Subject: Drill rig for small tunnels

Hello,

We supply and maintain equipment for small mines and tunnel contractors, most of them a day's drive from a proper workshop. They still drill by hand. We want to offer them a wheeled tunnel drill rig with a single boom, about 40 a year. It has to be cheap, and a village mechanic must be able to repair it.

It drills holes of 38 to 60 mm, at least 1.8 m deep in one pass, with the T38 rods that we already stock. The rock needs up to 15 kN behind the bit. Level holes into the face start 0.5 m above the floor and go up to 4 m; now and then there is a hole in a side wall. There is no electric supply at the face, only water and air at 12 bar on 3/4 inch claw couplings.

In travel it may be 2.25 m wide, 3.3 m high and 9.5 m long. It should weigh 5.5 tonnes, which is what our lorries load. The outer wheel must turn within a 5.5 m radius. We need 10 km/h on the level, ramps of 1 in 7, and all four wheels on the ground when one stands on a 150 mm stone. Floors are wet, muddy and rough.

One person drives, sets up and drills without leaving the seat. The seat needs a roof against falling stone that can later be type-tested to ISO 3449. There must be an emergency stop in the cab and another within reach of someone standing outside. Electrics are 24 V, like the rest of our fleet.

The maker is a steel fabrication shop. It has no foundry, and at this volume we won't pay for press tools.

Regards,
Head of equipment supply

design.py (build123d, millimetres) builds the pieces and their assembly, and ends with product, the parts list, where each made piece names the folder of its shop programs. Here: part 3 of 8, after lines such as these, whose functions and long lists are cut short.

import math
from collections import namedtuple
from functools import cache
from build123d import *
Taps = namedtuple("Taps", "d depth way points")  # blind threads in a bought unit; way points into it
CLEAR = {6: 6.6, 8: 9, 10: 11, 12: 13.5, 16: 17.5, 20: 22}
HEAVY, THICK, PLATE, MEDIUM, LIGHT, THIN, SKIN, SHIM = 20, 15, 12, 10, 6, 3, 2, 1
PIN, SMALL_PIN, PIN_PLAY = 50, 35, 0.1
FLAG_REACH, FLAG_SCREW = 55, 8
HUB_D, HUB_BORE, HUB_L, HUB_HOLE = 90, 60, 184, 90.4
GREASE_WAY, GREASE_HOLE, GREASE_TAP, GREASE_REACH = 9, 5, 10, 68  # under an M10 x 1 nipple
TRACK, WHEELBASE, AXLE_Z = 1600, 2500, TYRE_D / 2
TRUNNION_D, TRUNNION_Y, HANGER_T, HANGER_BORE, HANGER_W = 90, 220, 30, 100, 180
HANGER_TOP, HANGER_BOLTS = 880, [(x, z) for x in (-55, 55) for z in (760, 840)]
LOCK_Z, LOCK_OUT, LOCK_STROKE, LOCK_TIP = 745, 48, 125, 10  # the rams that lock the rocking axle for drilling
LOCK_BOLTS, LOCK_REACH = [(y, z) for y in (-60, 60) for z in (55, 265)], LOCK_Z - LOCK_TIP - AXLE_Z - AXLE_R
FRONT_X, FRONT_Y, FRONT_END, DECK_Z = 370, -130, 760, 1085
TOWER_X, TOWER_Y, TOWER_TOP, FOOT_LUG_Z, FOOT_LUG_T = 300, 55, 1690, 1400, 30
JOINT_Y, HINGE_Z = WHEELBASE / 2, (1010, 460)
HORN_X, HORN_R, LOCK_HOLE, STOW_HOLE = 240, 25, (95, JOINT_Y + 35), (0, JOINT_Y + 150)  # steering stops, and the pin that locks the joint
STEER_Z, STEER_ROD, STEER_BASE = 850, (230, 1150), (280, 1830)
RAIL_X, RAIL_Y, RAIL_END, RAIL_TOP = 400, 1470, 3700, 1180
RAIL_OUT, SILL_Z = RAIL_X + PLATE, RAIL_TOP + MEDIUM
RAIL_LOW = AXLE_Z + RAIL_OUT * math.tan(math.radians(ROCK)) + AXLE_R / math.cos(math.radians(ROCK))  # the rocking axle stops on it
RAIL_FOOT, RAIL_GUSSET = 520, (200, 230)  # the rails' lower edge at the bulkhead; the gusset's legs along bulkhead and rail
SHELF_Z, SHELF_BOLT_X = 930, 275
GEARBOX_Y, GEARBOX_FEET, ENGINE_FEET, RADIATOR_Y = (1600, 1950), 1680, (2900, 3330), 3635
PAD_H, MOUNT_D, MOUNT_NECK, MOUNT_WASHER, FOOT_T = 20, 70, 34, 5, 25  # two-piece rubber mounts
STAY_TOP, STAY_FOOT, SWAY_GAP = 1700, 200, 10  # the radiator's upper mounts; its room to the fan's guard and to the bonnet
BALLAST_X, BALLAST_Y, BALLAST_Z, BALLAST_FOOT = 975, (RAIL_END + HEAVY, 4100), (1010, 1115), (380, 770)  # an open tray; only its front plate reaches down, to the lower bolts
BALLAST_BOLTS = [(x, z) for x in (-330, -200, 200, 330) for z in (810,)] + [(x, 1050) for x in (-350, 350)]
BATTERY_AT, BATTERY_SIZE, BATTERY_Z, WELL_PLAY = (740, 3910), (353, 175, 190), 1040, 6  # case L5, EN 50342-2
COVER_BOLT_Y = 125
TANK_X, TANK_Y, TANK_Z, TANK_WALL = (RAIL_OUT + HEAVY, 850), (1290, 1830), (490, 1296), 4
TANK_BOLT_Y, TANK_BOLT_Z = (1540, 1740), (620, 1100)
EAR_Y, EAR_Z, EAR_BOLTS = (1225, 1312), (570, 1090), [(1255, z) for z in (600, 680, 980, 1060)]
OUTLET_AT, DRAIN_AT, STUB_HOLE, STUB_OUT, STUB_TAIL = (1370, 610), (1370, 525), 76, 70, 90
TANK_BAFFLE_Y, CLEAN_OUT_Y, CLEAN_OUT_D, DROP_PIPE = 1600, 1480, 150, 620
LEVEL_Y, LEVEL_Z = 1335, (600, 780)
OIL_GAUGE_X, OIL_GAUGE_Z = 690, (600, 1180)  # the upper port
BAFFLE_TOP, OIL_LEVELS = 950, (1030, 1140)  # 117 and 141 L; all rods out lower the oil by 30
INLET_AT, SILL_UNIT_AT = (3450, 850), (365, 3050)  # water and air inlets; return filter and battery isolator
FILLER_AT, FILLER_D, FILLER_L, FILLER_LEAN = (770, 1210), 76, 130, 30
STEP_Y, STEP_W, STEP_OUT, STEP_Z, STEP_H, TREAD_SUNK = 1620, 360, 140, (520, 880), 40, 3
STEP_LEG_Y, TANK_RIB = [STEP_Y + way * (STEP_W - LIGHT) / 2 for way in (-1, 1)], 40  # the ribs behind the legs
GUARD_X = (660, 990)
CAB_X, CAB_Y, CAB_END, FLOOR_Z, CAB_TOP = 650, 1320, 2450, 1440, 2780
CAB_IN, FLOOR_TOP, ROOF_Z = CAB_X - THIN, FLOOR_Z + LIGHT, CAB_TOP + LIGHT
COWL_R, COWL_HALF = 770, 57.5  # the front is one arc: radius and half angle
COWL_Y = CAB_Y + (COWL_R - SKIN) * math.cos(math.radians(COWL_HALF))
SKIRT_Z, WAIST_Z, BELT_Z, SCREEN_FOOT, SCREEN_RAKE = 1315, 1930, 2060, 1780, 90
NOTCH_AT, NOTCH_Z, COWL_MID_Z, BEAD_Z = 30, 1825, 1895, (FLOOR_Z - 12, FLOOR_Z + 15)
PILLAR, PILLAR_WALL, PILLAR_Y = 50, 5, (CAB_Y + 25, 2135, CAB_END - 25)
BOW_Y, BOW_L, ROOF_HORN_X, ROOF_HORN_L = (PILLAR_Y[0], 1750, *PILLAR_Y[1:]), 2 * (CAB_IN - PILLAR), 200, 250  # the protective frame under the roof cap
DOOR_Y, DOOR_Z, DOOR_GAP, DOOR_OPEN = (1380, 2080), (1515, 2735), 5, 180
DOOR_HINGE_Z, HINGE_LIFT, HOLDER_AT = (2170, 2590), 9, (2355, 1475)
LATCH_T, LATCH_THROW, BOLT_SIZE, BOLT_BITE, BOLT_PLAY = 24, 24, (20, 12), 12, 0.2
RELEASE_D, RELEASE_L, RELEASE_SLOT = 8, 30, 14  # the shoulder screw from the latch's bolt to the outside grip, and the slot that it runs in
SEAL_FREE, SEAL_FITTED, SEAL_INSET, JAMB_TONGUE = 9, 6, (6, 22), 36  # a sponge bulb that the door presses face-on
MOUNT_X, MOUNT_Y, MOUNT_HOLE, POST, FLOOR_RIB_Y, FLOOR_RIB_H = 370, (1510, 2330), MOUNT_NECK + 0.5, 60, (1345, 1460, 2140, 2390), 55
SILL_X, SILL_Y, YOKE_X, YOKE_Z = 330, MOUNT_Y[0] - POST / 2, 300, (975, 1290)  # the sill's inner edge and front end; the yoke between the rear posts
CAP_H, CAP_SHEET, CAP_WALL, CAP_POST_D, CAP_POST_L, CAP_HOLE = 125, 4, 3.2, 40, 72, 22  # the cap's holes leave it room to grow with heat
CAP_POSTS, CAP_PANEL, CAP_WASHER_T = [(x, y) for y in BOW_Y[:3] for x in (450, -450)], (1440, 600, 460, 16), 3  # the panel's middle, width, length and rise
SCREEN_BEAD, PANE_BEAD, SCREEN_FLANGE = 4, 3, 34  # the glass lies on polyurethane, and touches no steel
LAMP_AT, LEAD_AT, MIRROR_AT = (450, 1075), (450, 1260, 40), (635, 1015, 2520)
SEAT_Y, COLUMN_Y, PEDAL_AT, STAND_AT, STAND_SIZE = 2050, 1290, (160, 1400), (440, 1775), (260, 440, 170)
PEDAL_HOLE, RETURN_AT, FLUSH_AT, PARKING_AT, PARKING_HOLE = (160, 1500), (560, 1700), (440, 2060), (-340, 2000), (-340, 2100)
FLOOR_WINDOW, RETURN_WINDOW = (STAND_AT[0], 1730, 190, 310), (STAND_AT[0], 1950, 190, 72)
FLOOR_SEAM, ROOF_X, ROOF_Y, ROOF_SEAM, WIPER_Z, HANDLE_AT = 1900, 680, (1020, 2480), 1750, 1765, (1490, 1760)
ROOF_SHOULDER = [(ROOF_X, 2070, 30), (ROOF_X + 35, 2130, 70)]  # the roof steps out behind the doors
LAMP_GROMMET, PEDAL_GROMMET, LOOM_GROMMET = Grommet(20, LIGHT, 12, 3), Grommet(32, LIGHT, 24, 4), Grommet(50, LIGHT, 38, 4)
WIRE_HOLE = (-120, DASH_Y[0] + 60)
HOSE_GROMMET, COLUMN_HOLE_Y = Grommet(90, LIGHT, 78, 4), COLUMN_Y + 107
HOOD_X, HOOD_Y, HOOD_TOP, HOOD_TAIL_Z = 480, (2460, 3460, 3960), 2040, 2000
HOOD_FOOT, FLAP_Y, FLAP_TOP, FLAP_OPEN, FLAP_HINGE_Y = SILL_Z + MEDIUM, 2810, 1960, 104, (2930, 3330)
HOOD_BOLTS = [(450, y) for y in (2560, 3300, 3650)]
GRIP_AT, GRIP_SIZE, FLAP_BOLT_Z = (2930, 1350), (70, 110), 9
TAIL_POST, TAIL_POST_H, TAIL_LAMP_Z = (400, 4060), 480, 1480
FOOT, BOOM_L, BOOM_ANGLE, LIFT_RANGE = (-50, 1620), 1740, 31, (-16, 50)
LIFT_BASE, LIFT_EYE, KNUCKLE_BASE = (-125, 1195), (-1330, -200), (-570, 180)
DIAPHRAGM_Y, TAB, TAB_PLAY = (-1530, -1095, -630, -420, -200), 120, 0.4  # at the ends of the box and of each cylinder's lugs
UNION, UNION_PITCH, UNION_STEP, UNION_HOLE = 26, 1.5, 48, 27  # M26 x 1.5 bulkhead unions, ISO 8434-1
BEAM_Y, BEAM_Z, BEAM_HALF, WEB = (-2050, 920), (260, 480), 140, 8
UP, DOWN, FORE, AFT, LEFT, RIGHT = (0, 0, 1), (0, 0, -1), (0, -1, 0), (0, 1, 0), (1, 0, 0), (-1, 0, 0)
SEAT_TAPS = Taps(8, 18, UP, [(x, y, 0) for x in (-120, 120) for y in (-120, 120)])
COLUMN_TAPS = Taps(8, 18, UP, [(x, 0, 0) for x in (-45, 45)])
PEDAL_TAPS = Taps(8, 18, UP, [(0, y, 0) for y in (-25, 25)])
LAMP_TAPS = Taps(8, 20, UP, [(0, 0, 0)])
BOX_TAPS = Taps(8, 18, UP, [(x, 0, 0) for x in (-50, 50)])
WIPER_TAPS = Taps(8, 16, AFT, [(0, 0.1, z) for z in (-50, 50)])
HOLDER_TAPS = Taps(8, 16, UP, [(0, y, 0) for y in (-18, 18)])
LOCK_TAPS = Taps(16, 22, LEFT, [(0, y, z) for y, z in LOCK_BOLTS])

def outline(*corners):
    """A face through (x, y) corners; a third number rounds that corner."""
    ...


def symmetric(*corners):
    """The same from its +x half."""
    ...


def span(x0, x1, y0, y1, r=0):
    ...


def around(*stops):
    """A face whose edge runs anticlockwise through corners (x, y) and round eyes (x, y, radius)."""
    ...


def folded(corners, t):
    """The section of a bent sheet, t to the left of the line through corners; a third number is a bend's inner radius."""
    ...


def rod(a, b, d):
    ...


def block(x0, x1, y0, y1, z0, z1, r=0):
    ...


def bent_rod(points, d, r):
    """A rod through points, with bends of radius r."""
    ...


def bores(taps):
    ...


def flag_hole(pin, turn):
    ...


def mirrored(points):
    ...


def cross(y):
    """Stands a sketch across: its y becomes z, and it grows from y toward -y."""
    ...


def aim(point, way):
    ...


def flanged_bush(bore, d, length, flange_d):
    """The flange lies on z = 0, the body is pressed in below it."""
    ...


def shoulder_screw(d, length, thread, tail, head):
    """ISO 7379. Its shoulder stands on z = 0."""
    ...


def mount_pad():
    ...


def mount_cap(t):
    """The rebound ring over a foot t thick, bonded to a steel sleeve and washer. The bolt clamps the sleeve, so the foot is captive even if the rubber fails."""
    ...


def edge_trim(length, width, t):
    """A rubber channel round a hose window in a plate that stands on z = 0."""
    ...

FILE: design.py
def make_foot_lug():
    with BuildPart() as plate:
        with BuildSketch():
            add(around((*FOOT, 70), (TOWER_Y, FOOT_LUG_Z), (TOWER_Y, TOWER_TOP)))
            with Locations(FOOT):
                Circle(HUB_HOLE / 2, mode=Mode.SUBTRACT)
        extrude(amount=FOOT_LUG_T)
    return plate.part


def make_lift_base_lug():
    with BuildPart() as plate:
        with BuildSketch():
            add(around((*LIFT_BASE, 58), (FRONT_Y - 10, DECK_Z + PLATE), (TOWER_Y, DECK_Z + PLATE), (TOWER_Y, 1330)))
        extrude(amount=HEAVY)
        with Locations(LIFT_BASE):
            Hole(PIN / 2)
        with Locations(flag_hole(LIFT_BASE, 0)):
            Hole(FLAG_SCREW / 2)  # M8
    return plate.part


# ---------------------------------------------------------------- rear frame, ballast and tanks


def make_rail():
    with BuildPart() as plate:
        with BuildSketch():
            add(outline((RAIL_Y, RAIL_FOOT), (1880, RAIL_FOOT, 60), (2120, RAIL_LOW, 100), (RAIL_END, RAIL_LOW), (RAIL_END, RAIL_TOP), (RAIL_Y, RAIL_TOP)))
            with Locations(*[(y, z) for y in TANK_BOLT_Y for z in TANK_BOLT_Z], *[(WHEELBASE + y, LOCK_Z + z) for y, z in LOCK_BOLTS]):
                Circle(CLEAR[16] / 2, mode=Mode.SUBTRACT)
        extrude(amount=PLATE)
        with Locations(INLET_AT):
            Hole(UNION_HOLE / 2)
    return plate.part


def make_rear_bulkhead():
    with BuildPart() as plate:
        with BuildSketch():
            add(symmetric((270, 395, 30), (RAIL_OUT, 500, 30), (RAIL_OUT, RAIL_TOP)))
            with Locations((0, AXLE_Z + 5)):
                Circle(70, mode=Mode.SUBTRACT)
            with Locations(*mirrored([(240, STEER_Z + 5)])):
                RectangleRounded(190, 130, 25, mode=Mode.SUBTRACT)
        extrude(amount=HEAVY)
    return plate.part


def make_rail_gusset():  # Leads the lower hinge's pull from the bulkhead into a rail
    x, y = RAIL_X - RAIL_GUSSET[0], RAIL_Y + RAIL_GUSSET[1]
    with BuildPart() as plate:
        with BuildSketch():
            add(outline((RAIL_X, RAIL_Y), (RAIL_X, y), (RAIL_X - THICK, y), (x, RAIL_Y + THICK), (x, RAIL_Y)))
        extrude(amount=PLATE)
    return plate.part


def make_hinge_fork():
    with BuildPart() as plate:
        with BuildSketch():
            add(around((0, JOINT_Y, 85), (280, RAIL_Y - HEAVY), (-280, RAIL_Y - HEAVY)))
        extrude(amount=HEAVY)
        with Locations((0, JOINT_Y)):
            Hole(PIN / 2)
        with Locations(LOCK_HOLE, STOW_HOLE):  # the locking pin drops through the first for lifting and repairs, and rides in the second
            Hole(SMALL_PIN / 2)
        with Locations(flag_hole((0, JOINT_Y), 90), flag_hole(STOW_HOLE, 0)):
            Hole(FLAG_SCREW / 2)  # M8
    return plate.part


def make_steering_lug():  # Its tail runs along the rail to the bulkhead
    with BuildPart() as plate:
        with BuildSketch():
            add(outline((RAIL_X, RAIL_Y), (RAIL_X, STEER_BASE[1] + 130), (STEER_BASE[0] - 48, STEER_BASE[1] + 80, 30), (STEER_BASE[0] - 48, STEER_BASE[1] - 48, 45), (RAIL_X - 45, STEER_BASE[1] - 48, 20), (RAIL_X - 45, RAIL_Y)))
        extrude(amount=HEAVY)
        with Locations(STEER_BASE):
            Hole(SMALL_PIN / 2)
        with Locations(flag_hole(STEER_BASE, 90)):
            Hole(FLAG_SCREW / 2)  # M8
    return plate.part


def make_cross_member():
    with BuildPart() as plate:
        with BuildSketch():
            add(symmetric((120, 700), (RAIL_X, 740), (RAIL_X, HANGER_TOP)))
            with Locations(*HANGER_BOLTS):
                Circle(CLEAR[16] / 2, mode=Mode.SUBTRACT)
        extrude(amount=HEAVY)
    return plate.part


def make_axle_tie():  # Two arch over the differential, and make the cross members share the axle's pull
    half = TRUNNION_Y + HANGER_T
    with BuildPart() as plate:
        with BuildSketch():
            add(symmetric((100, 815, 40), (half - 40, 700), (half, 700), (half, HANGER_TOP)))
        extrude(amount=HEAVY)
    return plate.part


def make_lock_barrel():
    """Its foot lies on the rail at x = 0"""
    with BuildPart() as barrel:
        add([block(0, 24, -80, 80, 20, 300), rod((LOCK_OUT, 0, 0), (LOCK_OUT, 0, 315), 84), block(LOCK_OUT - 25, LOCK_OUT + 25, -40, 40, 310, 355, 3)])
        add([rod((LOCK_OUT, 0, 0), (LOCK_OUT, 0, 290), 63.1), rod((LOCK_OUT, 0, 265 - LOCK_STROKE), (LOCK_OUT, 0, 290), 70), *bores(LOCK_TAPS)], mode=Mode.SUBTRACT)
    return barrel.part


def make_lock_plunger():
    with BuildPart() as plunger:
        add(rod((LOCK_OUT, 0, -LOCK_TIP), (LOCK_OUT, 0, 270), 63))
        fillet(plunger.edges().group_by(Axis.Z)[0], 8)
        add(rod((LOCK_OUT, 0, 265), (LOCK_OUT, 0, 290), 69.9))
    return plunger.part


def make_shelf():
    with BuildPart() as plate:
        with BuildSketch():
            add(outline((215, -60, 15), (RAIL_X, -70), (RAIL_X, 70), (215, 60, 15)))
        extrude(amount=HEAVY)
        with Locations((SHELF_BOLT_X, 0)):
            Hole(8)  # M16
    return plate.part


def make_radiator_shelf():  # Under the core's centre of mass; the mount's rebound ring lies below it
    with BuildPart() as plate:
        with BuildSketch():
            add(outline((225, RADIATOR_Y - 50, 15), (RAIL_X, RADIATOR_Y - 50), (RAIL_X, RAIL_END), (225, RAIL_END)))
            with Locations((SHELF_BOLT_X, RADIATOR_Y)):
                Circle(MOUNT_HOLE / 2, mode=Mode.SUBTRACT)
        extrude(amount=FOOT_T)
    return plate.part


def make_radiator_stay():  # Stands on the sill, and holds the top of the core through a rubber mount
    with BuildPart() as plate:
        with BuildSketch():
            add(around((RADIATOR_Y, STAY_TOP, 42), (RAIL_END - STAY_FOOT, SILL_Z), (RAIL_END, SILL_Z)))
            with Locations((RADIATOR_Y, STAY_TOP)):
                Circle(MOUNT_HOLE / 2, mode=Mode.SUBTRACT)
        extrude(amount=LIGHT)
    return plate.part


def make_sill():
    with BuildPart() as plate:
        with BuildSketch():
            add(outline((SILL_X, SILL_Y), (RAIL_OUT, SILL_Y), (RAIL_OUT, 2330), (HOOD_X + 5, 2440), (HOOD_X + 5, RAIL_END + HEAVY), (SILL_X, RAIL_END + HEAVY)))
            with Locations(*HOOD_BOLTS):
                Circle(CLEAR[10] / 2, mode=Mode.SUBTRACT)
            with Locations(*[(SILL_UNIT_AT[0], SILL_UNIT_AT[1] + p[0]) for p in BOX_TAPS.points]):
                Circle(CLEAR[8] / 2, mode=Mode.SUBTRACT)
        extrude(amount=MEDIUM)
    return plate.part


def make_frame_end():
    with BuildPart() as plate:
        with BuildSketch():
            add(span(-RAIL_OUT, RAIL_OUT, RAIL_LOW, RAIL_TOP))
            with Locations(*BALLAST_BOLTS):
                Circle(CLEAR[20] / 2, mode=Mode.SUBTRACT)
        extrude(amount=HEAVY)
    return plate.part


def box_tube(size, wall, length):
    with BuildPart() as tube:
        with BuildSketch():
            RectangleRounded(size, size, 2 * wall)
            RectangleRounded(size - 2 * wall, size - 2 * wall, wall, mode=Mode.SUBTRACT)
        extrude(amount=length)
    return tube.part


POST_L = FLOOR_Z - PAD_H - THICK - SILL_Z


def make_cab_post():
    return box_tube(POST, 5, POST_L)


def make_cab_gusset():
    """Lapped on the bulkhead and on a front post, it takes the cab's side load past the sill"""
    top = SILL_Z + POST_L - 25
    with BuildPart() as plate:
        with BuildSketch():
            add(outline((250, 1060, 20), (RAIL_X, 1060), (RAIL_X, RAIL_TOP), (RAIL_OUT, RAIL_TOP), (RAIL_OUT, top, 10), (MOUNT_X - POST / 2, top, 10)))
        extrude(amount=MEDIUM)
    return plate.part


def make_cab_yoke():
    """Ties both rear posts and both rails together under the converter; the sills lie in its notches"""
    post, (bridge, top) = MOUNT_X - POST / 2, YOKE_Z
    with BuildPart() as plate:
        with BuildSketch():
            add(symmetric((RAIL_X, HANGER_TOP), (RAIL_X, RAIL_TOP), (SILL_X, RAIL_TOP), (SILL_X, SILL_Z + TAB_PLAY), (post, SILL_Z + TAB_PLAY), (post, top), (SILL_X - 5, top),
                          (YOKE_X, SILL_Z + 20), (YOKE_X - 40, bridge, 90)))
        extrude(amount=PLATE)
    return plate.part


def make_post_cap():
    with BuildPart() as plate:
        with BuildSketch():
            RectangleRounded(POST + 16, POST + 16, 8)
        extrude(amount=THICK)
        with Locations((0, 0)):
            Hole(8)  # M16
    return plate.part


def make_cab_mount():
    return mount_pad()


def make_cab_mount_cap():
    return mount_cap(LIGHT)


def make_axle_hanger():
    with BuildPart() as hanger:
        with BuildSketch():
            add(outline((-HANGER_W / 2, AXLE_Z - 90, 60), (HANGER_W / 2, AXLE_Z - 90, 60), (HANGER_W / 2, HANGER_TOP), (-HANGER_W / 2, HANGER_TOP)))
        extrude(amount=HANGER_T)
        with Locations((0, AXLE_Z)):
            Hole(HANGER_BORE / 2)
        with Locations(*HANGER_BOLTS):
            Hole(8)  # M16
        with Locations(aim((HANGER_W / 2, AXLE_Z, HANGER_T / 2), LEFT)):
            CounterBoreHole(GREASE_WAY / 2, 5, GREASE_TAP, HANGER_W / 2)  # M10 x 1 for the grease nipple
    return hanger.part


def make_trunnion_bush():
    with BuildPart() as bush:
        add(flanged_bush(TRUNNION_D, HANGER_BORE, HANGER_T, 120))
        add(rod((0, 0, -HANGER_T / 2), (HANGER_BORE, 0, -HANGER_T / 2), GREASE_HOLE), mode=Mode.SUBTRACT)
    return bush.part


BALLAST_IN = (BALLAST_Y[0] + HEAVY, BALLAST_Y[1] - PLATE)  # a light tail keeps the front wheels down at the top hole


def make_ballast_front():
    with BuildPart() as plate:
        with BuildSketch():
            add(symmetric((*BALLAST_FOOT, 30), (BALLAST_X, BALLAST_Z[0], 12), (BALLAST_X, BALLAST_Z[1], 12)))
        extrude(amount=HEAVY)
        with Locations(*BALLAST_BOLTS):
            Hole(10)  # M20
    return plate.part


def make_ballast_back():
    with BuildPart() as plate:
        with BuildSketch():
            add(span(-BALLAST_X, BALLAST_X, *BALLAST_Z, 12))
        extrude(amount=PLATE)
    return plate.part


def make_ballast_top():
    with BuildPart() as plate:
        with BuildSketch():
            add(span(10 - BALLAST_X, BALLAST_X - 10, *BALLAST_IN))
            with Locations(*mirrored([BATTERY_AT])):
                RectangleRounded(BATTERY_SIZE[0] + WELL_PLAY, BATTERY_SIZE[1] + WELL_PLAY, 5, mode=Mode.SUBTRACT)
        extrude(amount=PLATE)
        with Locations(*mirrored([(BATTERY_AT[0], BATTERY_AT[1] + y) for y in (-COVER_BOLT_Y, COVER_BOLT_Y)])):
            Hole(5)  # M10
    return plate.part


def make_ballast_end():
    with BuildPart() as plate:
        with BuildSketch():
            add(span(*BALLAST_IN, BALLAST_Z[0], BALLAST_Z[1] - PLATE))
        extrude(amount=HEAVY)
    return plate.part


def make_lashing_eye():
    with BuildPart() as plate:
        with BuildSketch():
            add(around((0, 40, 38), (-42, 0), (42, 0)))
            with Locations((0, 40)):
                Circle(22, mode=Mode.SUBTRACT)
        extrude(amount=THICK)
    return plate.part


def make_battery_shelf():
    with BuildPart() as plate:
        with BuildSketch():
            add(span(-BATTERY_SIZE[0] / 2, BATTERY_SIZE[0] / 2, *BALLAST_IN))
        extrude(amount=MEDIUM)
    return plate.part


def make_battery_liner():  # Takes up the case's tolerance in its well; drawn free, and squeezed by a quarter
    length, width, t = BATTERY_SIZE[0] + WELL_PLAY, BATTERY_SIZE[1] + WELL_PLAY, 4
    with BuildPart() as liner:
        with BuildSketch():
            RectangleRounded(length, width, 5)
            RectangleRounded(length - 2 * t, width - 2 * t, 1, mode=Mode.SUBTRACT)
        extrude(amount=PLATE)
    return liner.part


PLUS, MINUS = [(22 - BATTERY_SIZE[0] / 2, y) for y in (50, -50)]


def make_battery():
    length, width, height = BATTERY_SIZE
    with BuildPart() as battery:
        add(block(-length / 2, length / 2, -width / 2, width / 2, 0, height, 6))
        with Locations((-length / 2, 0, height)):  # the terminals stand in a step
            Box(90, width, 70, mode=Mode.SUBTRACT)
        add([rod((x, y, height - 36), (x, y, height - 15), d) for (x, y), d in ((PLUS, 19.5), (MINUS, 18))])
    return battery.part


COVER_H, COVER_HALF = BATTERY_Z + BATTERY_SIZE[2] - BALLAST_Z[1], BATTERY_SIZE[1] / 2 + 4
COVER = [(-155, 0), (-COVER_HALF, 0, 3), (-COVER_HALF, COVER_H, 3), (COVER_HALF, COVER_H, 3), (COVER_HALF, 0, 3), (155, 0)]


def make_battery_cover():
    with BuildPart() as cover:
        with BuildSketch():
            add(folded(COVER, THIN))
        extrude(amount=BATTERY_SIZE[0] / 2, both=True)
        add([rod((y, 0, 0), (y, THIN, 0), CLEAR[10]) for y in (-COVER_BOLT_Y, COVER_BOLT_Y)], mode=Mode.SUBTRACT)
    return cover.part


LAMP_POST = [(80, -70), (80, 0, 4), (-80, 0, 4), (-80, -70)]


def make_lamp_post():
    z = TAIL_LAMP_Z - BALLAST_Z[1] - TAIL_POST_H / 2
    with BuildPart() as post:
        with BuildSketch():
            add(folded(LAMP_POST, 4))
        extrude(amount=TAIL_POST_H / 2, both=True)
        add([rod((0, -5, z + dz), (0, 0, z + dz), d) for dz, d in ((-50, CLEAR[8]), (50, CLEAR[8]), (0, 12))], mode=Mode.SUBTRACT)
    return post.part


def unit_box(length, width, height, r=6):
    with BuildPart() as box:
        add(block(-length / 2, length / 2, -width / 2, width / 2, 0, height, r))
        add(bores(BOX_TAPS), mode=Mode.SUBTRACT)
    return box.part


def make_tail_lamp():
    return unit_box(220, 110, 45)


TANK_W = TANK_X[1] - TANK_X[0] - 2 * TANK_WALL
TANK_SHELL = [(TANK_Y[0] + TANK_WALL, TANK_Z[0]), (TANK_Y[1], TANK_Z[0], 20), (TANK_Y[1], TANK_Z[1])]


def make_tank_shell():
    with BuildPart() as shell:
        with BuildSketch():
            add(folded(TANK_SHELL, TANK_WALL))
        extrude(amount=TANK_W / 2, both=True)
        add(rod((CLEAN_OUT_Y, TANK_Z[0], 0), (CLEAN_OUT_Y, TANK_Z[0] + TANK_WALL, 0), CLEAN_OUT_D), mode=Mode.SUBTRACT)
    return shell.part


def make_tank_front():
    with BuildPart() as plate:
        with BuildSketch():
            add(span(TANK_X[0] + TANK_WALL, TANK_X[1] - TANK_WALL, *TANK_Z))
            with Locations(FILLER_AT):
                Circle(28, mode=Mode.SUBTRACT)
        extrude(amount=TANK_WALL)
    return plate.part


def make_oil_tank_front():
    with BuildPart() as plate:
        add(make_tank_front())
        with Locations(*[(OIL_GAUGE_X, z) for z in OIL_GAUGE_Z]):
            Hole(5)
    return plate.part


TANK_END = [(TANK_Y[0], TANK_Z[0]), (TANK_Y[1], TANK_Z[0], 24), (TANK_Y[1], TANK_Z[1]), (TANK_Y[0], TANK_Z[1])]


def make_oil_tank_end():
    with BuildPart() as plate:
        with BuildSketch():
            add(outline(*TANK_END))
        extrude(amount=TANK_WALL)
    return plate.part


def make_tank_end():
    with BuildPart() as plate:
        add(make_oil_tank_end())
        with Locations(*[(LEVEL_Y, z) for z in LEVEL_Z]):
            Hole(5)
    return plate.part


def make_tank_rib():  # Inside the tank, from floor to lid behind each leg of the steps
    with BuildPart() as plate:
        with BuildSketch():
            add(span(TANK_X[1] - TANK_WALL - TANK_RIB, TANK_X[1] - TANK_WALL, TANK_Z[0] + TANK_WALL, TANK_Z[1]))
        extrude(amount=MEDIUM)
    return plate.part


def make_tank_baffle():  # The returning oil rises over it, and sheds its air, before it reaches the strainer
    low, half, notch = TANK_Z[0] + TANK_WALL, TANK_W / 2, 30
    with BuildPart() as plate:
        with BuildSketch():
            add(symmetric((half - notch, low), (half, low + notch), (half, BAFFLE_TOP)))
        extrude(amount=THIN)
    return plate.part


def make_clean_out():
    """A ring that is welded under the tank, with its gasket, cover and six bolts"""
    with BuildPart() as cover:
        add([rod((0, 0, 0), (0, 0, 12), CLEAN_OUT_D + 56), rod((0, 0, 12), (0, 0, 20), CLEAN_OUT_D + 50)])
        add(rod((0, 0, 0), (0, 0, 12), CLEAN_OUT_D), mode=Mode.SUBTRACT)
        with BuildSketch(Plane.XY.offset(20)):
            with PolarLocations(CLEAN_OUT_D / 2 + 14, 6):
                RegularPolygon(6.5, 6, major_radius=False)
        extrude(amount=5)
    return cover.part


def sight_gauge(ports, marks=()):
    half, middle = (ports[1] - ports[0]) / 2, sum(ports) / 2
    with BuildPart() as gauge:
        with BuildSketch():
            SlotCenterToCenter(2 * half, 34, rotation=90)
        extrude(amount=22)
        with BuildSketch(Plane.XY.offset(22)):  # window, and the ticks for the lowest and highest level
            SlotOverall(2 * half - 30, 14, rotation=90)
            for z in marks:
                with Locations((0, z - middle)):
                    Rectangle(30, 2)
        extrude(amount=-3, mode=Mode.SUBTRACT)
    return gauge.part


def make_level_gauge():
    return sight_gauge(LEVEL_Z)


def make_oil_gauge():
    return sight_gauge(OIL_GAUGE_Z, OIL_LEVELS)


def make_tank_inner_end():
    with BuildPart() as plate:
        with BuildSketch():
            add(outline(*TANK_END))
            with Locations(OUTLET_AT):
                Circle(STUB_HOLE / 2, mode=Mode.SUBTRACT)
            with Locations(DRAIN_AT):
                Circle(11, mode=Mode.SUBTRACT)
        extrude(amount=TANK_WALL)
    return plate.part


def tank_stub(d, bore, across, length):
    """Its flange covers the tank's hole on z = 0; the hose tail points to +y, and a pipe or strainer reaches into the tank."""
    run = [(0, 0, -length), (0, 0, STUB_OUT), (0, STUB_TAIL, STUB_OUT)]
    with BuildPart() as stub:
        add([rod((0, 0, 0), (0, 0, LIGHT), STUB_HOLE + 26), bent_rod(run, d, 50), *[rod((0, 0, -length), (0, 0, 0), across)] * (across > d)])
        add(bent_rod(run, bore, 50), mode=Mode.SUBTRACT)
    return stub.part


def make_suction_stub():
    return tank_stub(70, 63, 74, 200)


def make_return_stub():  # It ends far under the oil's surface
    return tank_stub(46, 40, 46, DROP_PIPE)


def make_fuel_stub():
    return tank_stub(10, 8, 10, 20)


def make_drain_plug():
    with BuildPart() as plug:
        add(rod((0, 0, 0), (0, 0, 16), 40))
        with BuildSketch(Plane.XY.offset(16)):
            RegularPolygon(11, 6, major_radius=False)
        extrude(amount=10)
    return plug.part


def make_tank_lid():
    with BuildPart() as plate:
        with BuildSketch():
            add(span(TANK_X[0], TANK_X[1] + 15, TANK_Y[0] - 15, TANK_Y[1], 6))
            with Locations(RETURN_AT):
                Circle(STUB_HOLE / 2, mode=Mode.SUBTRACT)
        extrude(amount=TANK_WALL)
    return plate.part


def make_tank_pad():
    with BuildPart() as plate:
        with BuildSketch():
            add(span(TANK_BOLT_Y[0] - 35, TANK_BOLT_Y[1] + 35, -35, 35, 8))
        extrude(amount=HEAVY)
        with Locations(*[(y, 0) for y in TANK_BOLT_Y]):
            Hole(8)  # M16
    return plate.part


def make_tank_ear():
    with BuildPart() as plate:
        with BuildSketch():
            add(span(*EAR_Y, *EAR_Z, 10))
            with Locations(*EAR_BOLTS):
                Circle(CLEAR[12] / 2, mode=Mode.SUBTRACT)
        extrude(amount=WEB)
    return plate.part


def make_tank_bracket():
    """Reaches forward from the rail, over the outlet, to the tank's ear. Its arms"""
    front, back, (low, top), arm, over = EAR_Y[0], RAIL_Y + 25, EAR_Z, 60, OUTLET_AT[1] + STUB_TAIL + 15
    with BuildPart() as plate:
        with BuildSketch():
            add(outline((front, low, 10), (front + arm, low, 10), (front + arm, over, 30), (back, over, 10), (back, top, 10), (front, top, 10)))
            add(span(front + arm, back - arm, over + arm, top - arm, 30), mode=Mode.SUBTRACT)
        extrude(amount=PLATE)
        with Locations(*EAR_BOLTS):
            Hole(6)  # M12
    return plate.part

def make_filler_neck():
    """It stands on z = 0 and leans toward +y."""
    way = Vector(0, math.sin(math.radians(FILLER_LEAN)), math.cos(math.radians(FILLER_LEAN)))
    with BuildPart() as neck:
        add([rod(way * -40, way * FILLER_L, FILLER_D), rod(way * (FILLER_L - 10), way * (FILLER_L + 22), FILLER_D + 22)])
        add(rod(way * -40, way * (FILLER_L - 10), FILLER_D - 8), mode=Mode.SUBTRACT)
        split(bisect_by=Plane.XY)
    return neck.part


STEP = [(0, -STEP_W / 2), (STEP_OUT, -STEP_W / 2, 12), (STEP_OUT, STEP_W / 2, 12), (0, STEP_W / 2)]


def make_step():
    with BuildPart() as step:
        with BuildSketch():
            add(folded(STEP, LIGHT))
        extrude(amount=STEP_H / 2, both=True)
    return step.part


def make_step_tread():
    """Mud falls through its slots, and the loop's edge stands round it to grip the boot. The slots"""
    out, half, r = STEP_OUT - LIGHT, STEP_W / 2 - LIGHT, STEP[1][2]
    with BuildPart() as plate:
        with BuildSketch():
            add(outline((20, -half), (out, -half, r), (out, half, r), (20, half)))
            with Locations(((20 + out) / 2, 0)), GridLocations(34, 110, 3, 3):
                SlotOverall(94, 20, rotation=90, mode=Mode.SUBTRACT)
        extrude(amount=TANK_WALL)
    return plate.part


GUARD_Z = 1335
GUARD = [(TANK_Y[1] + THIN, 1060), (TANK_Y[1] + THIN, 1160, 20), (1930, GUARD_Z, 20), (2330, GUARD_Z)]
STOP_Y = 2100


def make_mudguard():
    with BuildPart() as guard:
        with BuildSketch():
            add(folded(GUARD, THIN))
        extrude(amount=(GUARD_X[1] - GUARD_X[0]) / 2, both=True)
        add([rod((STOP_Y + dy, GUARD_Z, 0), (STOP_Y + dy, GUARD_Z + THIN, 0), d) for dy, d in ((-50, CLEAR[8]), (50, CLEAR[8]), (0, 12))], mode=Mode.SUBTRACT)
    return guard.part


def make_guard_rib():
    """One under each edge of a mudguard, and one in line with the tank's end: people step on it."""
    with BuildPart() as plate:
        with BuildSketch():
            add(outline(*GUARD, (GUARD[-1][0], GUARD_Z - 20), (1985, GUARD_Z - 65, 40), (GUARD[0][0] + 45, GUARD[0][1])))
        extrude(amount=TANK_WALL)
    return plate.part


GRAB = [(0, -70, 0), (0, -70, 110), (0, 70, 110), (0, 70, 0)]


def make_grab_loop():
    with BuildPart() as loop:
        add(bent_rod(GRAB, 12, 40))
    return loop.part


def make_stop_box():
    return unit_box(124, 72, 55)


def make_stop_button():
    with BuildPart() as button:
        with BuildSketch(Plane.XZ):
            add(outline((0, 55), (14, 55), (14, 75), (20, 75), (20, 92, 8), (0, 92)))
        revolve(axis=Axis.Z)
    return button.part


# ---------------------------------------------------------------- cab


def on_arc(r, angle, y=0):
    """A point in plan at that angle from straight ahead."""
    return r * math.sin(math.radians(angle)), y - r * math.cos(math.radians(angle))


def cowl_sector(r, a0, a1, z0, z1):
    """A piece of the cab front's cylinder, about the z axis."""
    section = Rot(0, 0, a0 - 90) * Plane.XZ.location * span(r - SKIN, r, z0, z1)
    return Solid.revolve(section, a1 - a0, Axis.Z)


def cowl_cut(angle, face):
    """Cuts through the cab front at that angle, and at its mirror image."""
    tool = Solid.extrude(Rot(0, 0, angle) * cross(-600) * face, Vector(*on_arc(250, angle), 0))
    return [tool, tool.mirror(Plane.YZ)]


def waist_cuts():
    """What lies above the cowl's wavy upper edge."""
    dip = outline((-130, COWL_MID_Z), (-80, COWL_MID_Z, 120), (0, NOTCH_Z - 15, 25), (110, WAIST_Z - 15, 120), (200, WAIST_Z + 2), (-130, WAIST_Z + 20))
    return [*cowl_cut(NOTCH_AT, dip), block(-275, 275, -820, -600, COWL_MID_Z, WAIST_Z + 20)]


def wiper_holes():
    return [rod((0, -700, WIPER_Z + z), (0, -800, WIPER_Z + z), d) for z, d in [(0, 14), *[(p[2], CLEAR[8]) for p in WIPER_TAPS.points]]]


def make_cowl():
    with BuildPart() as cowl:
        add(cowl_sector(COWL_R, -COWL_HALF, COWL_HALF, SKIRT_Z, WAIST_Z))
        add(waist_cuts(), mode=Mode.SUBTRACT)
        add(cowl_cut(NOTCH_AT, outline((-150, FLOOR_Z - 15), (-150, SKIRT_Z - 20), (215, SKIRT_Z - 2), (40, SKIRT_Z + 25, 300), (-125, FLOOR_Z - 15))), mode=Mode.SUBTRACT)
        add([block(-262, 262, -800, -600, SKIRT_Z - 20, FLOOR_Z - 15), *wiper_holes()], mode=Mode.SUBTRACT)
    return cowl.part


def make_cowl_brow():
    with BuildPart() as brow:
        add(cowl_sector(COWL_R + SKIN, -22, 22, 1690, COWL_MID_Z - 25))
        add(cowl_cut(16, outline((-60, 1688), (40, 1700, 90), (84, 1830), (120, 1830), (120, 1660), (-60, 1660))), mode=Mode.SUBTRACT)
        add(wiper_holes(), mode=Mode.SUBTRACT)
    return brow.part


def cowl_cheek(way):
    """The raised sweep on a corner of the cab front."""
    with BuildPart() as cheek:
        add(cowl_sector(COWL_R + SKIN, -14, 14, FLOOR_Z + 25, 1860))
        add(cowl_cut(0, outline((-200, FLOOR_Z + 60), (-150, 1640, 200), (-70, 1790, 150), (195, 1862), (195, 1880), (-200, 1880)))[way < 0], mode=Mode.SUBTRACT)
    return cheek.part


def make_left_cowl_cheek():
    return cowl_cheek(1)


def make_right_cowl_cheek():
    return cowl_cheek(-1)


def make_cowl_bead():
    with BuildPart() as bead:
        add(cowl_sector(COWL_R + SKIN, 1 - COWL_HALF, COWL_HALF - 1, *BEAD_Z))
    return bead.part


def make_front_floor():
    with BuildPart() as plate:
        with BuildSketch():
            with Locations((0, COWL_Y)):
                Circle(COWL_R - SKIN)
            add(span(-CAB_IN, CAB_IN, COWL_Y - COWL_R, FLOOR_SEAM), mode=Mode.INTERSECT)
            with Locations(FLOOR_WINDOW[:2]):  # hoses
                RectangleRounded(*FLOOR_WINDOW[2:], 25, mode=Mode.SUBTRACT)
            with Locations((0, COLUMN_HOLE_Y)):  # steering hoses
                Circle(HOSE_GROMMET.hole / 2, mode=Mode.SUBTRACT)
            with Locations(WIRE_HOLE):
                Circle(LOOM_GROMMET.hole / 2, mode=Mode.SUBTRACT)
            with Locations(*mirrored([PEDAL_HOLE])):
                Circle(PEDAL_GROMMET.hole / 2, mode=Mode.SUBTRACT)
            with Locations(*mirrored([(MOUNT_X, MOUNT_Y[0])])):
                Circle(MOUNT_HOLE / 2, mode=Mode.SUBTRACT)
            with Locations(*[(p[0], COLUMN_Y) for p in COLUMN_TAPS.points], *mirrored([(PEDAL_AT[0], PEDAL_AT[1] + p[1]) for p in PEDAL_TAPS.points])):
                Circle(CLEAR[8] / 2, mode=Mode.SUBTRACT)
        extrude(amount=LIGHT)
    return plate.part


def make_rear_floor():
    with BuildPart() as plate:
        with BuildSketch():
            add(span(-CAB_IN, CAB_IN, FLOOR_SEAM, CAB_END))
            with Locations(*mirrored([(MOUNT_X, MOUNT_Y[1])])):
                Circle(MOUNT_HOLE / 2, mode=Mode.SUBTRACT)
            with Locations(*[(p[0], SEAT_Y + p[1]) for p in SEAT_TAPS.points], *[(FLUSH_AT[0] + p[0], FLUSH_AT[1]) for p in BOX_TAPS.points],
                           *[(PARKING_AT[0], PARKING_AT[1] + p[0]) for p in BOX_TAPS.points]):
                Circle(CLEAR[8] / 2, mode=Mode.SUBTRACT)
            with Locations(RETURN_WINDOW[:2]):  # the valve bank's return lines
                RectangleRounded(*RETURN_WINDOW[2:], 25, mode=Mode.SUBTRACT)
            with Locations(FLUSH_AT):  # the flush valve's ports face down
                Circle(33, mode=Mode.SUBTRACT)
            with Locations(PARKING_HOLE):
                Circle(PEDAL_GROMMET.hole / 2, mode=Mode.SUBTRACT)
        extrude(amount=LIGHT)
    return plate.part


def make_floor_rib():  # Carries the pillars to the cab's mounts
    with BuildPart() as plate:
        with BuildSketch():
            add(symmetric((CAB_IN - 70, FLOOR_Z - FLOOR_RIB_H), (CAB_IN - THIN, FLOOR_Z - 20), (CAB_IN - THIN, FLOOR_Z)))
        extrude(amount=PLATE)
    return plate.part


def make_floor_trim():
    return edge_trim(*FLOOR_WINDOW[2:], LIGHT)


def make_return_trim():
    return edge_trim(*RETURN_WINDOW[2:], LIGHT)


def make_pillar():
    return box_tube(PILLAR, PILLAR_WALL, CAB_TOP - FLOOR_TOP)


def make_roof_rail():
    return box_tube(PILLAR, PILLAR_WALL, CAB_END - CAB_Y)


def make_roof_bow():
    return box_tube(PILLAR, PILLAR_WALL, BOW_L)


def make_roof_horn():  # Carries the roof over the windscreen
    return box_tube(PILLAR, PILLAR_WALL, ROOF_HORN_L)


DOOR_KNEE = (1860, 1730)  # where the sill starts to rise, and how high it gets


def make_cab_side():
    with BuildPart() as plate:
        with BuildSketch():
            add(outline((CAB_Y, SKIRT_Z), (1860, SKIRT_Z, 60), (2000, FLOOR_Z - 20, 60), (CAB_END, FLOOR_Z - 20), (CAB_END, BELT_Z), (DOOR_Y[1], BELT_Z), (DOOR_Y[1], DOOR_KNEE[1], 120),
                        (DOOR_KNEE[0], DOOR_Z[0], 120), (DOOR_Y[0], DOOR_Z[0], 70), (DOOR_Y[0], WAIST_Z), (CAB_Y, WAIST_Z)))
            with Locations(*[(HOLDER_AT[0] + p[1], HOLDER_AT[1]) for p in HOLDER_TAPS.points]):
                Circle(CLEAR[8] / 2, mode=Mode.SUBTRACT)
        extrude(amount=THIN)
    return plate.part


def make_side_sweep():
    (low, high), back = BEAD_Z, DOOR_Y[1]
    with BuildPart() as plate:
        with BuildSketch():
            add(outline((CAB_Y + 5, low), (back + 220, low), (back + 90, 1720, 300), (back + 90, BELT_Z - 15, 30), (back + 20, BELT_Z - 15, 30), (back + 20, 1720, 140), (1835, high, 200), (CAB_Y + 5, high)))
        extrude(amount=SKIN)
    return plate.part


QUARTER, REAR_WINDOW, GLASS, GLASS_LAP = (2290, 2400, 170, 560), (2420, 1080, 540), 5, 14


def make_side_frame():
    with BuildPart() as plate:
        with BuildSketch():
            add(outline((CAB_Y, WAIST_Z), (DOOR_Y[0], WAIST_Z), (DOOR_Y[0], DOOR_Z[1], 40), (DOOR_Y[1], DOOR_Z[1], 40), (DOOR_Y[1], BELT_Z), (CAB_END, BELT_Z), (CAB_END, CAB_TOP), (CAB_Y, CAB_TOP)))
            add(quarter_window(0), mode=Mode.SUBTRACT)
        extrude(amount=THIN)
    return plate.part


def make_cab_back():
    with BuildPart() as plate:
        with BuildSketch():
            add(span(-CAB_X, CAB_X, FLOOR_Z - 20, BELT_Z))
        extrude(amount=SKIN)
    return plate.part


def make_back_frame():
    with BuildPart() as plate:
        with BuildSketch():
            add(span(-CAB_X, CAB_X, BELT_Z, CAB_TOP))
            add(rear_window(0), mode=Mode.SUBTRACT)
        extrude(amount=SKIN)
    return plate.part


def make_front_roof():
    with BuildPart() as plate:
        with BuildSketch():
            add(symmetric((570, ROOF_Y[0], 40), (ROOF_X, 1240, 100), (ROOF_X, ROOF_SEAM)))
            with Locations(*mirrored([LAMP_AT])):
                Circle(CLEAR[8] / 2, mode=Mode.SUBTRACT)
            with Locations(*mirrored([LEAD_AT[:2]])):  # lamp leads
                Circle(LAMP_GROMMET.hole / 2, mode=Mode.SUBTRACT)
        extrude(amount=LIGHT)
    return plate.part


def grommet(size):
    """The panel's upper face lies on z = 0."""
    with BuildPart() as ring:
        with Locations((0, 0, size.flange / 2), (0, 0, -size.panel - size.flange / 2)):
            Cylinder(size.hole / 2 + size.flange, size.flange)
        fillet(ring.edges(), 0.4 * size.flange)
        Cylinder(size.hole / 2, size.panel, align=(Align.CENTER, Align.CENTER, Align.MAX))
        Hole(size.bore / 2)
    return ring.part


def make_lamp_grommet():
    return grommet(LAMP_GROMMET)


def make_pedal_grommet():
    return grommet(PEDAL_GROMMET)


def make_loom_grommet():
    return grommet(LOOM_GROMMET)


def make_hose_grommet():
    return grommet(HOSE_GROMMET)


def make_rear_roof():
    with BuildPart() as plate:
        with BuildSketch():
            add(symmetric((ROOF_X, ROOF_SEAM), *ROOF_SHOULDER, (ROOF_SHOULDER[1][0], ROOF_Y[1], 70)))
        extrude(amount=LIGHT)
    return plate.part


def doorway(inset):
    front, back, low, top = DOOR_Y[0] + inset, DOOR_Y[1] - inset, DOOR_Z[0] + inset, DOOR_Z[1] - inset
    return outline((front, low, 70 - inset), (DOOR_KNEE[0] - 0.4 * inset, low, 120 - inset), (back, DOOR_KNEE[1] + 0.4 * inset, 120 - inset), (back, top, 40 - inset), (front, top, 40 - inset))


def make_door_stop():  # A jamb from pillar to pillar and floor to roof: it carries the seal, and the latch's bolt shoots behind its tongue.
    with BuildPart() as plate:
        with BuildSketch():
            add(span(CAB_Y + PILLAR, PILLAR_Y[1] - PILLAR / 2, FLOOR_TOP, CAB_TOP))
            add(doorway(SEAL_INSET[1]), mode=Mode.SUBTRACT)
            add(span(DOOR_Y[0], DOOR_Y[0] + JAMB_TONGUE, HANDLE_AT[1] - 43, HANDLE_AT[1] + 43, 4))
        extrude(amount=THIN)
    return plate.part


CAP_PLAN = [(262, ROOF_Y[0] + 5, 70), (335, 1140, 50), (585, 1140, 70), (ROOF_X - 4, 1275, 100), *[(x - 4, y, r) for x, y, r in ROOF_SHOULDER], (ROOF_SHOULDER[1][0] - 4, ROOF_Y[1] - 4, 66)]
CAP_DRAFT, CAP_EDGE = 6, 48


def cap_body(wall, below=0):
    """The roof cap's outside, or with wall its inside."""
    plan, lean = symmetric(*CAP_PLAN).outer_wire(), math.radians(CAP_DRAFT)
    insets = [(z, wall / math.cos(lean) + z * math.tan(lean)) for z in (-below, CAP_H - wall)]
    body = Solid.make_loft([Pos(0, 0, z) * (plan.offset_2d(-inset) if inset else plan) for z, inset in insets], ruled=True)
    y, width, length, rise = CAP_PANEL
    flanks = [(CAP_H + z, z + wall * math.sqrt(2)) for z in (-2 * CAP_WALL, rise - wall)]
    panel = Solid.make_loft([Pos(0, y, z) * span(inset - width / 2, width / 2 - inset, inset - length / 2, length / 2 - inset, 70 - inset).outer_wire() for z, inset in flanks], ruled=True)
    return body.fillet(CAP_EDGE - wall, body.edges().group_by(Axis.Z)[-1]).fuse(panel)


def make_roof_cap():
    with BuildPart() as cap:
        add(cap_body(0))
        add(cap_body(CAP_WALL, below=5), mode=Mode.SUBTRACT)
        add([rod((x, CAP_PLAN[1][1], z), (x, y, z), 10) for x, y, z in mirrored([LEAD_AT])], mode=Mode.SUBTRACT)  # lamp leads
        add([rod((*at, CAP_H - CAP_WALL), (*at, CAP_H), CAP_HOLE) for at in CAP_POSTS], mode=Mode.SUBTRACT)
    return cap.part


CAP_POST_TAPS = Taps(12, 24, DOWN, [(0, 0, CAP_POST_L)])


def make_cap_post():
    with BuildPart() as post:
        add(rod((0, 0, 0), (0, 0, CAP_POST_L), CAP_POST_D))
        add(bores(CAP_POST_TAPS), mode=Mode.SUBTRACT)
    return post.part


def make_cap_washer():
    """Its collar takes the bolt's pull, so that the cap can slide under it."""
    with BuildPart() as washer:
        add([rod((0, 0, 0), (0, 0, CAP_WASHER_T), CAP_POST_D), rod((0, 0, -CAP_WALL), (0, 0, 0), CAP_HOLE - 4)])
        Hole(6.5)
    return washer.part


def make_lifting_eye():
    """DIN 580, M12; the pair lifts the cab."""
    with BuildPart() as eye:
        add([rod((0, 0, -20.5), (0, 0, 0), 12), rod((0, 0, 0), (0, 0, 10), 30)])
        with Locations(Pos(0, 0, 28) * Rot(0, 90, 0)):
            Torus(21, 6)
    return eye.part


LAMP_HOOD = [(-108, 0), (-80, 112, 20), (80, 112, 20), (108, 0)]


def make_lamp_hood():
    with BuildPart() as hood:
        with BuildSketch():
            add(folded(LAMP_HOOD, THIN))
        extrude(amount=100 / 2, both=True)
    return hood.part


def make_work_lamp():
    with BuildPart() as lamp:
        add([block(-68, 68, -28, 30, 20, 96, 8), rod((0, 0, 0), (0, 0, 25), 30)])
        add(bores(LAMP_TAPS), mode=Mode.SUBTRACT)
    return lamp.part


def make_lamp_lens():
    with BuildPart() as lens:
        with BuildSketch(Plane.XZ.offset(28)):
            with Locations((0, 58)):
                RectangleRounded(120, 60, 6)
        extrude(amount=5)
    return lens.part


SCREEN_END = on_arc(COWL_R, COWL_HALF)
HEADER_SAG = COWL_R - SCREEN_RAKE + SCREEN_END[1]
HEADER_R, HEADER_HALF, SCREEN_POST_TURN = round((SCREEN_END[0] ** 2 + HEADER_SAG ** 2) / (2 * HEADER_SAG)), 42, 44  # the raked screen's top is a flatter arc
HEADER = Pos(0, HEADER_R - COWL_R + SCREEN_RAKE, 0)
SCREEN_POSTS = [Plane((way * CAB_IN, CAB_Y - COWL_Y, (WAIST_Z + CAB_TOP) / 2), x_dir=UP, z_dir=(*on_arc(1, way * SCREEN_POST_TURN), 0)).location * Pos(0, way * SCREEN_FLANGE / 2) for way in (1, -1)]


def make_screen_header():  # The flange that the windscreen's top is bonded to
    with BuildPart() as header:
        add(cowl_sector(HEADER_R, -HEADER_HALF, HEADER_HALF, CAB_TOP - SCREEN_FLANGE, CAB_TOP))
    return header.part


def make_screen_post():  # and those for its sides
    with BuildPart() as plate:
        with BuildSketch():
            Rectangle(CAB_TOP - WAIST_Z, SCREEN_FLANGE)
        extrude(amount=THIN)
    return plate.part


def below_waist():
    return block(-CAB_X - 20, CAB_X + 20, -800, -400, SCREEN_FOOT - 20, WAIST_Z).cut(*waist_cuts())


def screen_layer(inner_r, outer_r):
    """Upright where it laps over the cowl, then raked."""
    def rim(z, rake):
        outer, inner = [[Vector(*on_arc(r, a, rake * (a == 0)), z) for a in (-COWL_HALF, 0, COWL_HALF)] for r in (outer_r, inner_r)]
        return Wire([Edge.make_three_point_arc(*outer), Edge.make_line(outer[2], inner[2]), Edge.make_three_point_arc(*inner[::-1]), Edge.make_line(inner[0], outer[0])])
    shell = Solid.make_loft([rim(SCREEN_FOOT, 0), rim(WAIST_Z, 0), rim(CAB_TOP, SCREEN_RAKE)], ruled=True)
    return shell.cut(below_waist().translate((0, 0, -GLASS_LAP)), block(-CAB_X - 20, CAB_X + 20, -800, -400, CAB_TOP - SCREEN_BEAD, CAB_TOP + 20))


def make_windscreen():
    with BuildPart() as screen:
        add(screen_layer(COWL_R + SCREEN_BEAD, COWL_R + SCREEN_BEAD + GLASS))
    return screen.part


def make_screen_bead():
    """It runs all round, on the cowl, the posts and the header."""
    clear_x, clear_z = CAB_IN - GLASS_LAP, CAB_TOP - SCREEN_BEAD - GLASS_LAP - 6
    with BuildPart() as bead:
        add(screen_layer(COWL_R - 12, COWL_R + SCREEN_BEAD))
        add(block(-clear_x, clear_x, -800, -400, SCREEN_FOOT - 20, clear_z).cut(below_waist()), mode=Mode.SUBTRACT)
        add([rod((0, 0, SCREEN_FOOT - 20), (0, 0, WAIST_Z), 2 * COWL_R), HEADER * rod((0, 0, clear_z), (0, 0, CAB_TOP), 2 * HEADER_R)], mode=Mode.SUBTRACT)
        add([post * block((WAIST_Z - CAB_TOP) / 2, (CAB_TOP - WAIST_Z) / 2, -SCREEN_FLANGE, SCREEN_FLANGE, -20, THIN) for post in SCREEN_POSTS], mode=Mode.SUBTRACT)
    return bead.part


def pane(face):
    with BuildPart() as glass:
        with BuildSketch():
            add(face)
        extrude(amount=GLASS)
    return glass.part


def pane_bead(window, lap):
    with BuildPart() as bead:
        with BuildSketch():
            add(window(lap))
            add(window(0), mode=Mode.SUBTRACT)
        extrude(amount=PANE_BEAD)
    return bead.part


def quarter_window(lap):
    y, z, w, h = QUARTER
    return span(y - w / 2 - lap, y + w / 2 + lap, z - h / 2 - lap, z + h / 2 + lap, 30 + lap)


def rear_window(lap):
    z, w, h = REAR_WINDOW
    return span(-w / 2 - lap, w / 2 + lap, z - h / 2 - lap, z + h / 2 + lap, 50 + lap)


def make_quarter_glass():
    return pane(quarter_window(GLASS_LAP))


def make_quarter_bead():
    return pane_bead(quarter_window, GLASS_LAP)


def make_rear_glass():
    return pane(rear_window(GLASS_LAP))


def make_rear_bead():
    return pane_bead(rear_window, GLASS_LAP)


def door_foot(inset, drop):
    """The door's edge below its window, inset all round; the window's V-shaped sill lies drop higher."""
    front, back, low = DOOR_Y[0] + inset, DOOR_Y[1] - inset, DOOR_Z[0] + inset
    return [(front, 1985 - drop), (front, low, 65), (DOOR_KNEE[0] - 0.4 * inset, low, 110), (back, DOOR_KNEE[1] + 0.4 * inset, 110), (back, 2030 - drop), (1740, 1750 - drop, 60)]


def door_window(lap):
    front, back, top = DOOR_Y[0] + 55 - lap, DOOR_Y[1] - 65 + lap, DOOR_Z[1] - 55 + lap
    return outline((front, 1960 - 0.6 * lap, 30), (1740, 1760 - 1.3 * lap, 60), (back, 1990 - 0.5 * lap, 30), (back, top, 30), (front, top, 30))


def door_edge():
    return outline(*door_foot(DOOR_GAP, 0)[1:4], (DOOR_Y[1] - DOOR_GAP, DOOR_Z[1] - DOOR_GAP, 35), (DOOR_Y[0] + DOOR_GAP, DOOR_Z[1] - DOOR_GAP, 35))


HANDLE_BOLTS = [(HANDLE_AT[0] + p[0], HANDLE_AT[1]) for p in BOX_TAPS.points]


def make_door_frame():
    with BuildPart() as plate:
        with BuildSketch():
            add(door_edge())
            add(door_window(0), mode=Mode.SUBTRACT)
            with Locations(*HANDLE_BOLTS):
                Circle(CLEAR[8] / 2, mode=Mode.SUBTRACT)
            with Locations(HANDLE_AT):  # the handle's link to the latch
                SlotCenterToCenter(LATCH_THROW, RELEASE_SLOT, mode=Mode.SUBTRACT)
        extrude(amount=LIGHT)
    return plate.part


def make_door_skin():
    with BuildPart() as plate:
        with BuildSketch():
            add(outline(*door_foot(DOOR_GAP + 4, 22)))
            with Locations(*HANDLE_BOLTS):
                Circle(CLEAR[8] / 2, mode=Mode.SUBTRACT)
            with Locations(HANDLE_AT):
                SlotCenterToCenter(LATCH_THROW, RELEASE_SLOT, mode=Mode.SUBTRACT)
        extrude(amount=SKIN)
    return plate.part


def make_door_lining():
    with BuildPart() as plate:
        with BuildSketch():
            add(outline(*door_foot(DOOR_GAP + 22, 30)))
            with Locations((HANDLE_AT[0] - 25, HANDLE_AT[1])):  # latch
                RectangleRounded(200, 100, 6, mode=Mode.SUBTRACT)
            with Locations((1680, 1625)):  # pull
                SlotOverall(300, 60, mode=Mode.SUBTRACT)
        extrude(amount=MEDIUM)
    return plate.part


def make_door_seal():
    """A hollow bulb, drawn free: the shut door squeezes it by a third."""
    (outer, inner), wall = SEAL_INSET, 2
    with BuildPart() as seal:
        with BuildSketch():
            add(doorway(outer))
            add(doorway(inner), mode=Mode.SUBTRACT)
        extrude(amount=SEAL_FREE)
        with BuildSketch(Plane.XY.offset(wall)):
            add(doorway(outer + wall))
            add(doorway(inner - wall), mode=Mode.SUBTRACT)
        extrude(amount=SEAL_FREE - 2 * wall, mode=Mode.SUBTRACT)
    return seal.part


Slam = namedtuple("Slam", "edge knob y z top")  # the x of the edge that the bolt shoots behind, and of its knob; the bolt's middle y, the z that it catches, and the case's top
DOOR_SLAM = Slam(DOOR_Y[0] + JAMB_TONGUE - HANDLE_AT[0], -45, 25, SEAL_FITTED + THIN, LATCH_T)
HOLDER_SLAM = Slam(HOLDER_AT[1] - DOOR_Z[0] - DOOR_GAP, -20, 0, 2 * HINGE_LIFT + LIGHT, 42)
FLAP_SLAM = Slam(FLAP_Y - 4 - GRIP_AT[0], -85, 0, FLAP_BOLT_Z, LATCH_T)


def slam_bolt(slam):
    """It shoots toward -x. Its 45 degree bevel rides over the edge, and the knob's slot ends its travel."""
    (width, t), tip, low = BOLT_SIZE, slam.edge - BOLT_BITE, slam.z + BOLT_PLAY
    with BuildPart() as bolt:
        with BuildSketch(Plane.XZ.offset(-slam.y)):
            add(outline((tip, low), (slam.knob + 24, low), (slam.knob + 24, low + t), (slam.edge + 0.5, low + t), (tip, low + 0.5)))
        extrude(amount=width / 2, both=True)
        add(block(slam.knob, slam.knob + 12, slam.y - 5, slam.y + 5, low, slam.top + 20))
    return bolt.part


def slam_way(slam):
    width, t = [size + 2 * BOLT_PLAY for size in BOLT_SIZE]
    return [block(slam.edge, slam.knob + 26 + LATCH_THROW, slam.y - width / 2, slam.y + width / 2, slam.z, slam.z + t),
            block(slam.knob, slam.knob + 12 + LATCH_THROW, slam.y - 5 - BOLT_PLAY, slam.y + 5 + BOLT_PLAY, slam.z, slam.top)]


RELEASE_X, RELEASE_TOP = -LATCH_THROW / 2, DOOR_SLAM.z + BOLT_PLAY + BOLT_SIZE[1]
GRIP_TAPS = Taps(6, 13, UP, [(RELEASE_X, 0, RELEASE_L - RELEASE_TOP - LIGHT - SKIN)])


def release_arm(travel=0, play=0):
    """The arm on a door bolt's tail that takes the link, or the room that it sweeps."""
    return block(RELEASE_X - 16 - play, RELEASE_X + 10 + travel + play, -10 - play, DOOR_SLAM.y + BOLT_SIZE[0] / 2 + play, RELEASE_TOP - BOLT_SIZE[1] - play, RELEASE_TOP + play)


def make_door_latch():
    """It lies on the door's inside at z = 0"""
    with BuildPart() as case:
        add(block(-70, 70, -45, 45, 0, LATCH_T, 3))
        add(slam_way(DOOR_SLAM), mode=Mode.SUBTRACT)
        add(release_arm(LATCH_THROW, BOLT_PLAY), mode=Mode.SUBTRACT)
        with BuildSketch():
            SlotCenterToCenter(LATCH_THROW, RELEASE_SLOT)
        extrude(amount=LATCH_T, mode=Mode.SUBTRACT)
        with Locations(*BOX_TAPS.points):
            Cylinder(CLEAR[8] / 2, 2 * LATCH_T, mode=Mode.SUBTRACT)
    return case.part


def make_latch_bolt():
    with BuildPart() as bolt:
        add([slam_bolt(DOOR_SLAM), release_arm()])
        with Locations((RELEASE_X, 0)):
            Hole((RELEASE_D + 0.5) / 2)
    return bolt.part


def make_latch_link():
    return shoulder_screw(RELEASE_D, RELEASE_L, 6, 11, (13, 5.5, 4))


def make_door_holder():
    """It sits on the cab's side under the open door, and its bolt rises behind the door's lower edge"""
    with BuildPart() as case:
        add(block(-38, 38, -30, 30, 0, HOLDER_SLAM.top, 3))
        add(slam_way(HOLDER_SLAM) + bores(HOLDER_TAPS), mode=Mode.SUBTRACT)
    return case.part


def make_holder_bolt():
    return slam_bolt(HOLDER_SLAM)


DOOR_LAP = 10


def make_door_glass():
    return pane(door_window(DOOR_LAP))


def make_door_bead():
    return pane_bead(door_window, DOOR_LAP)
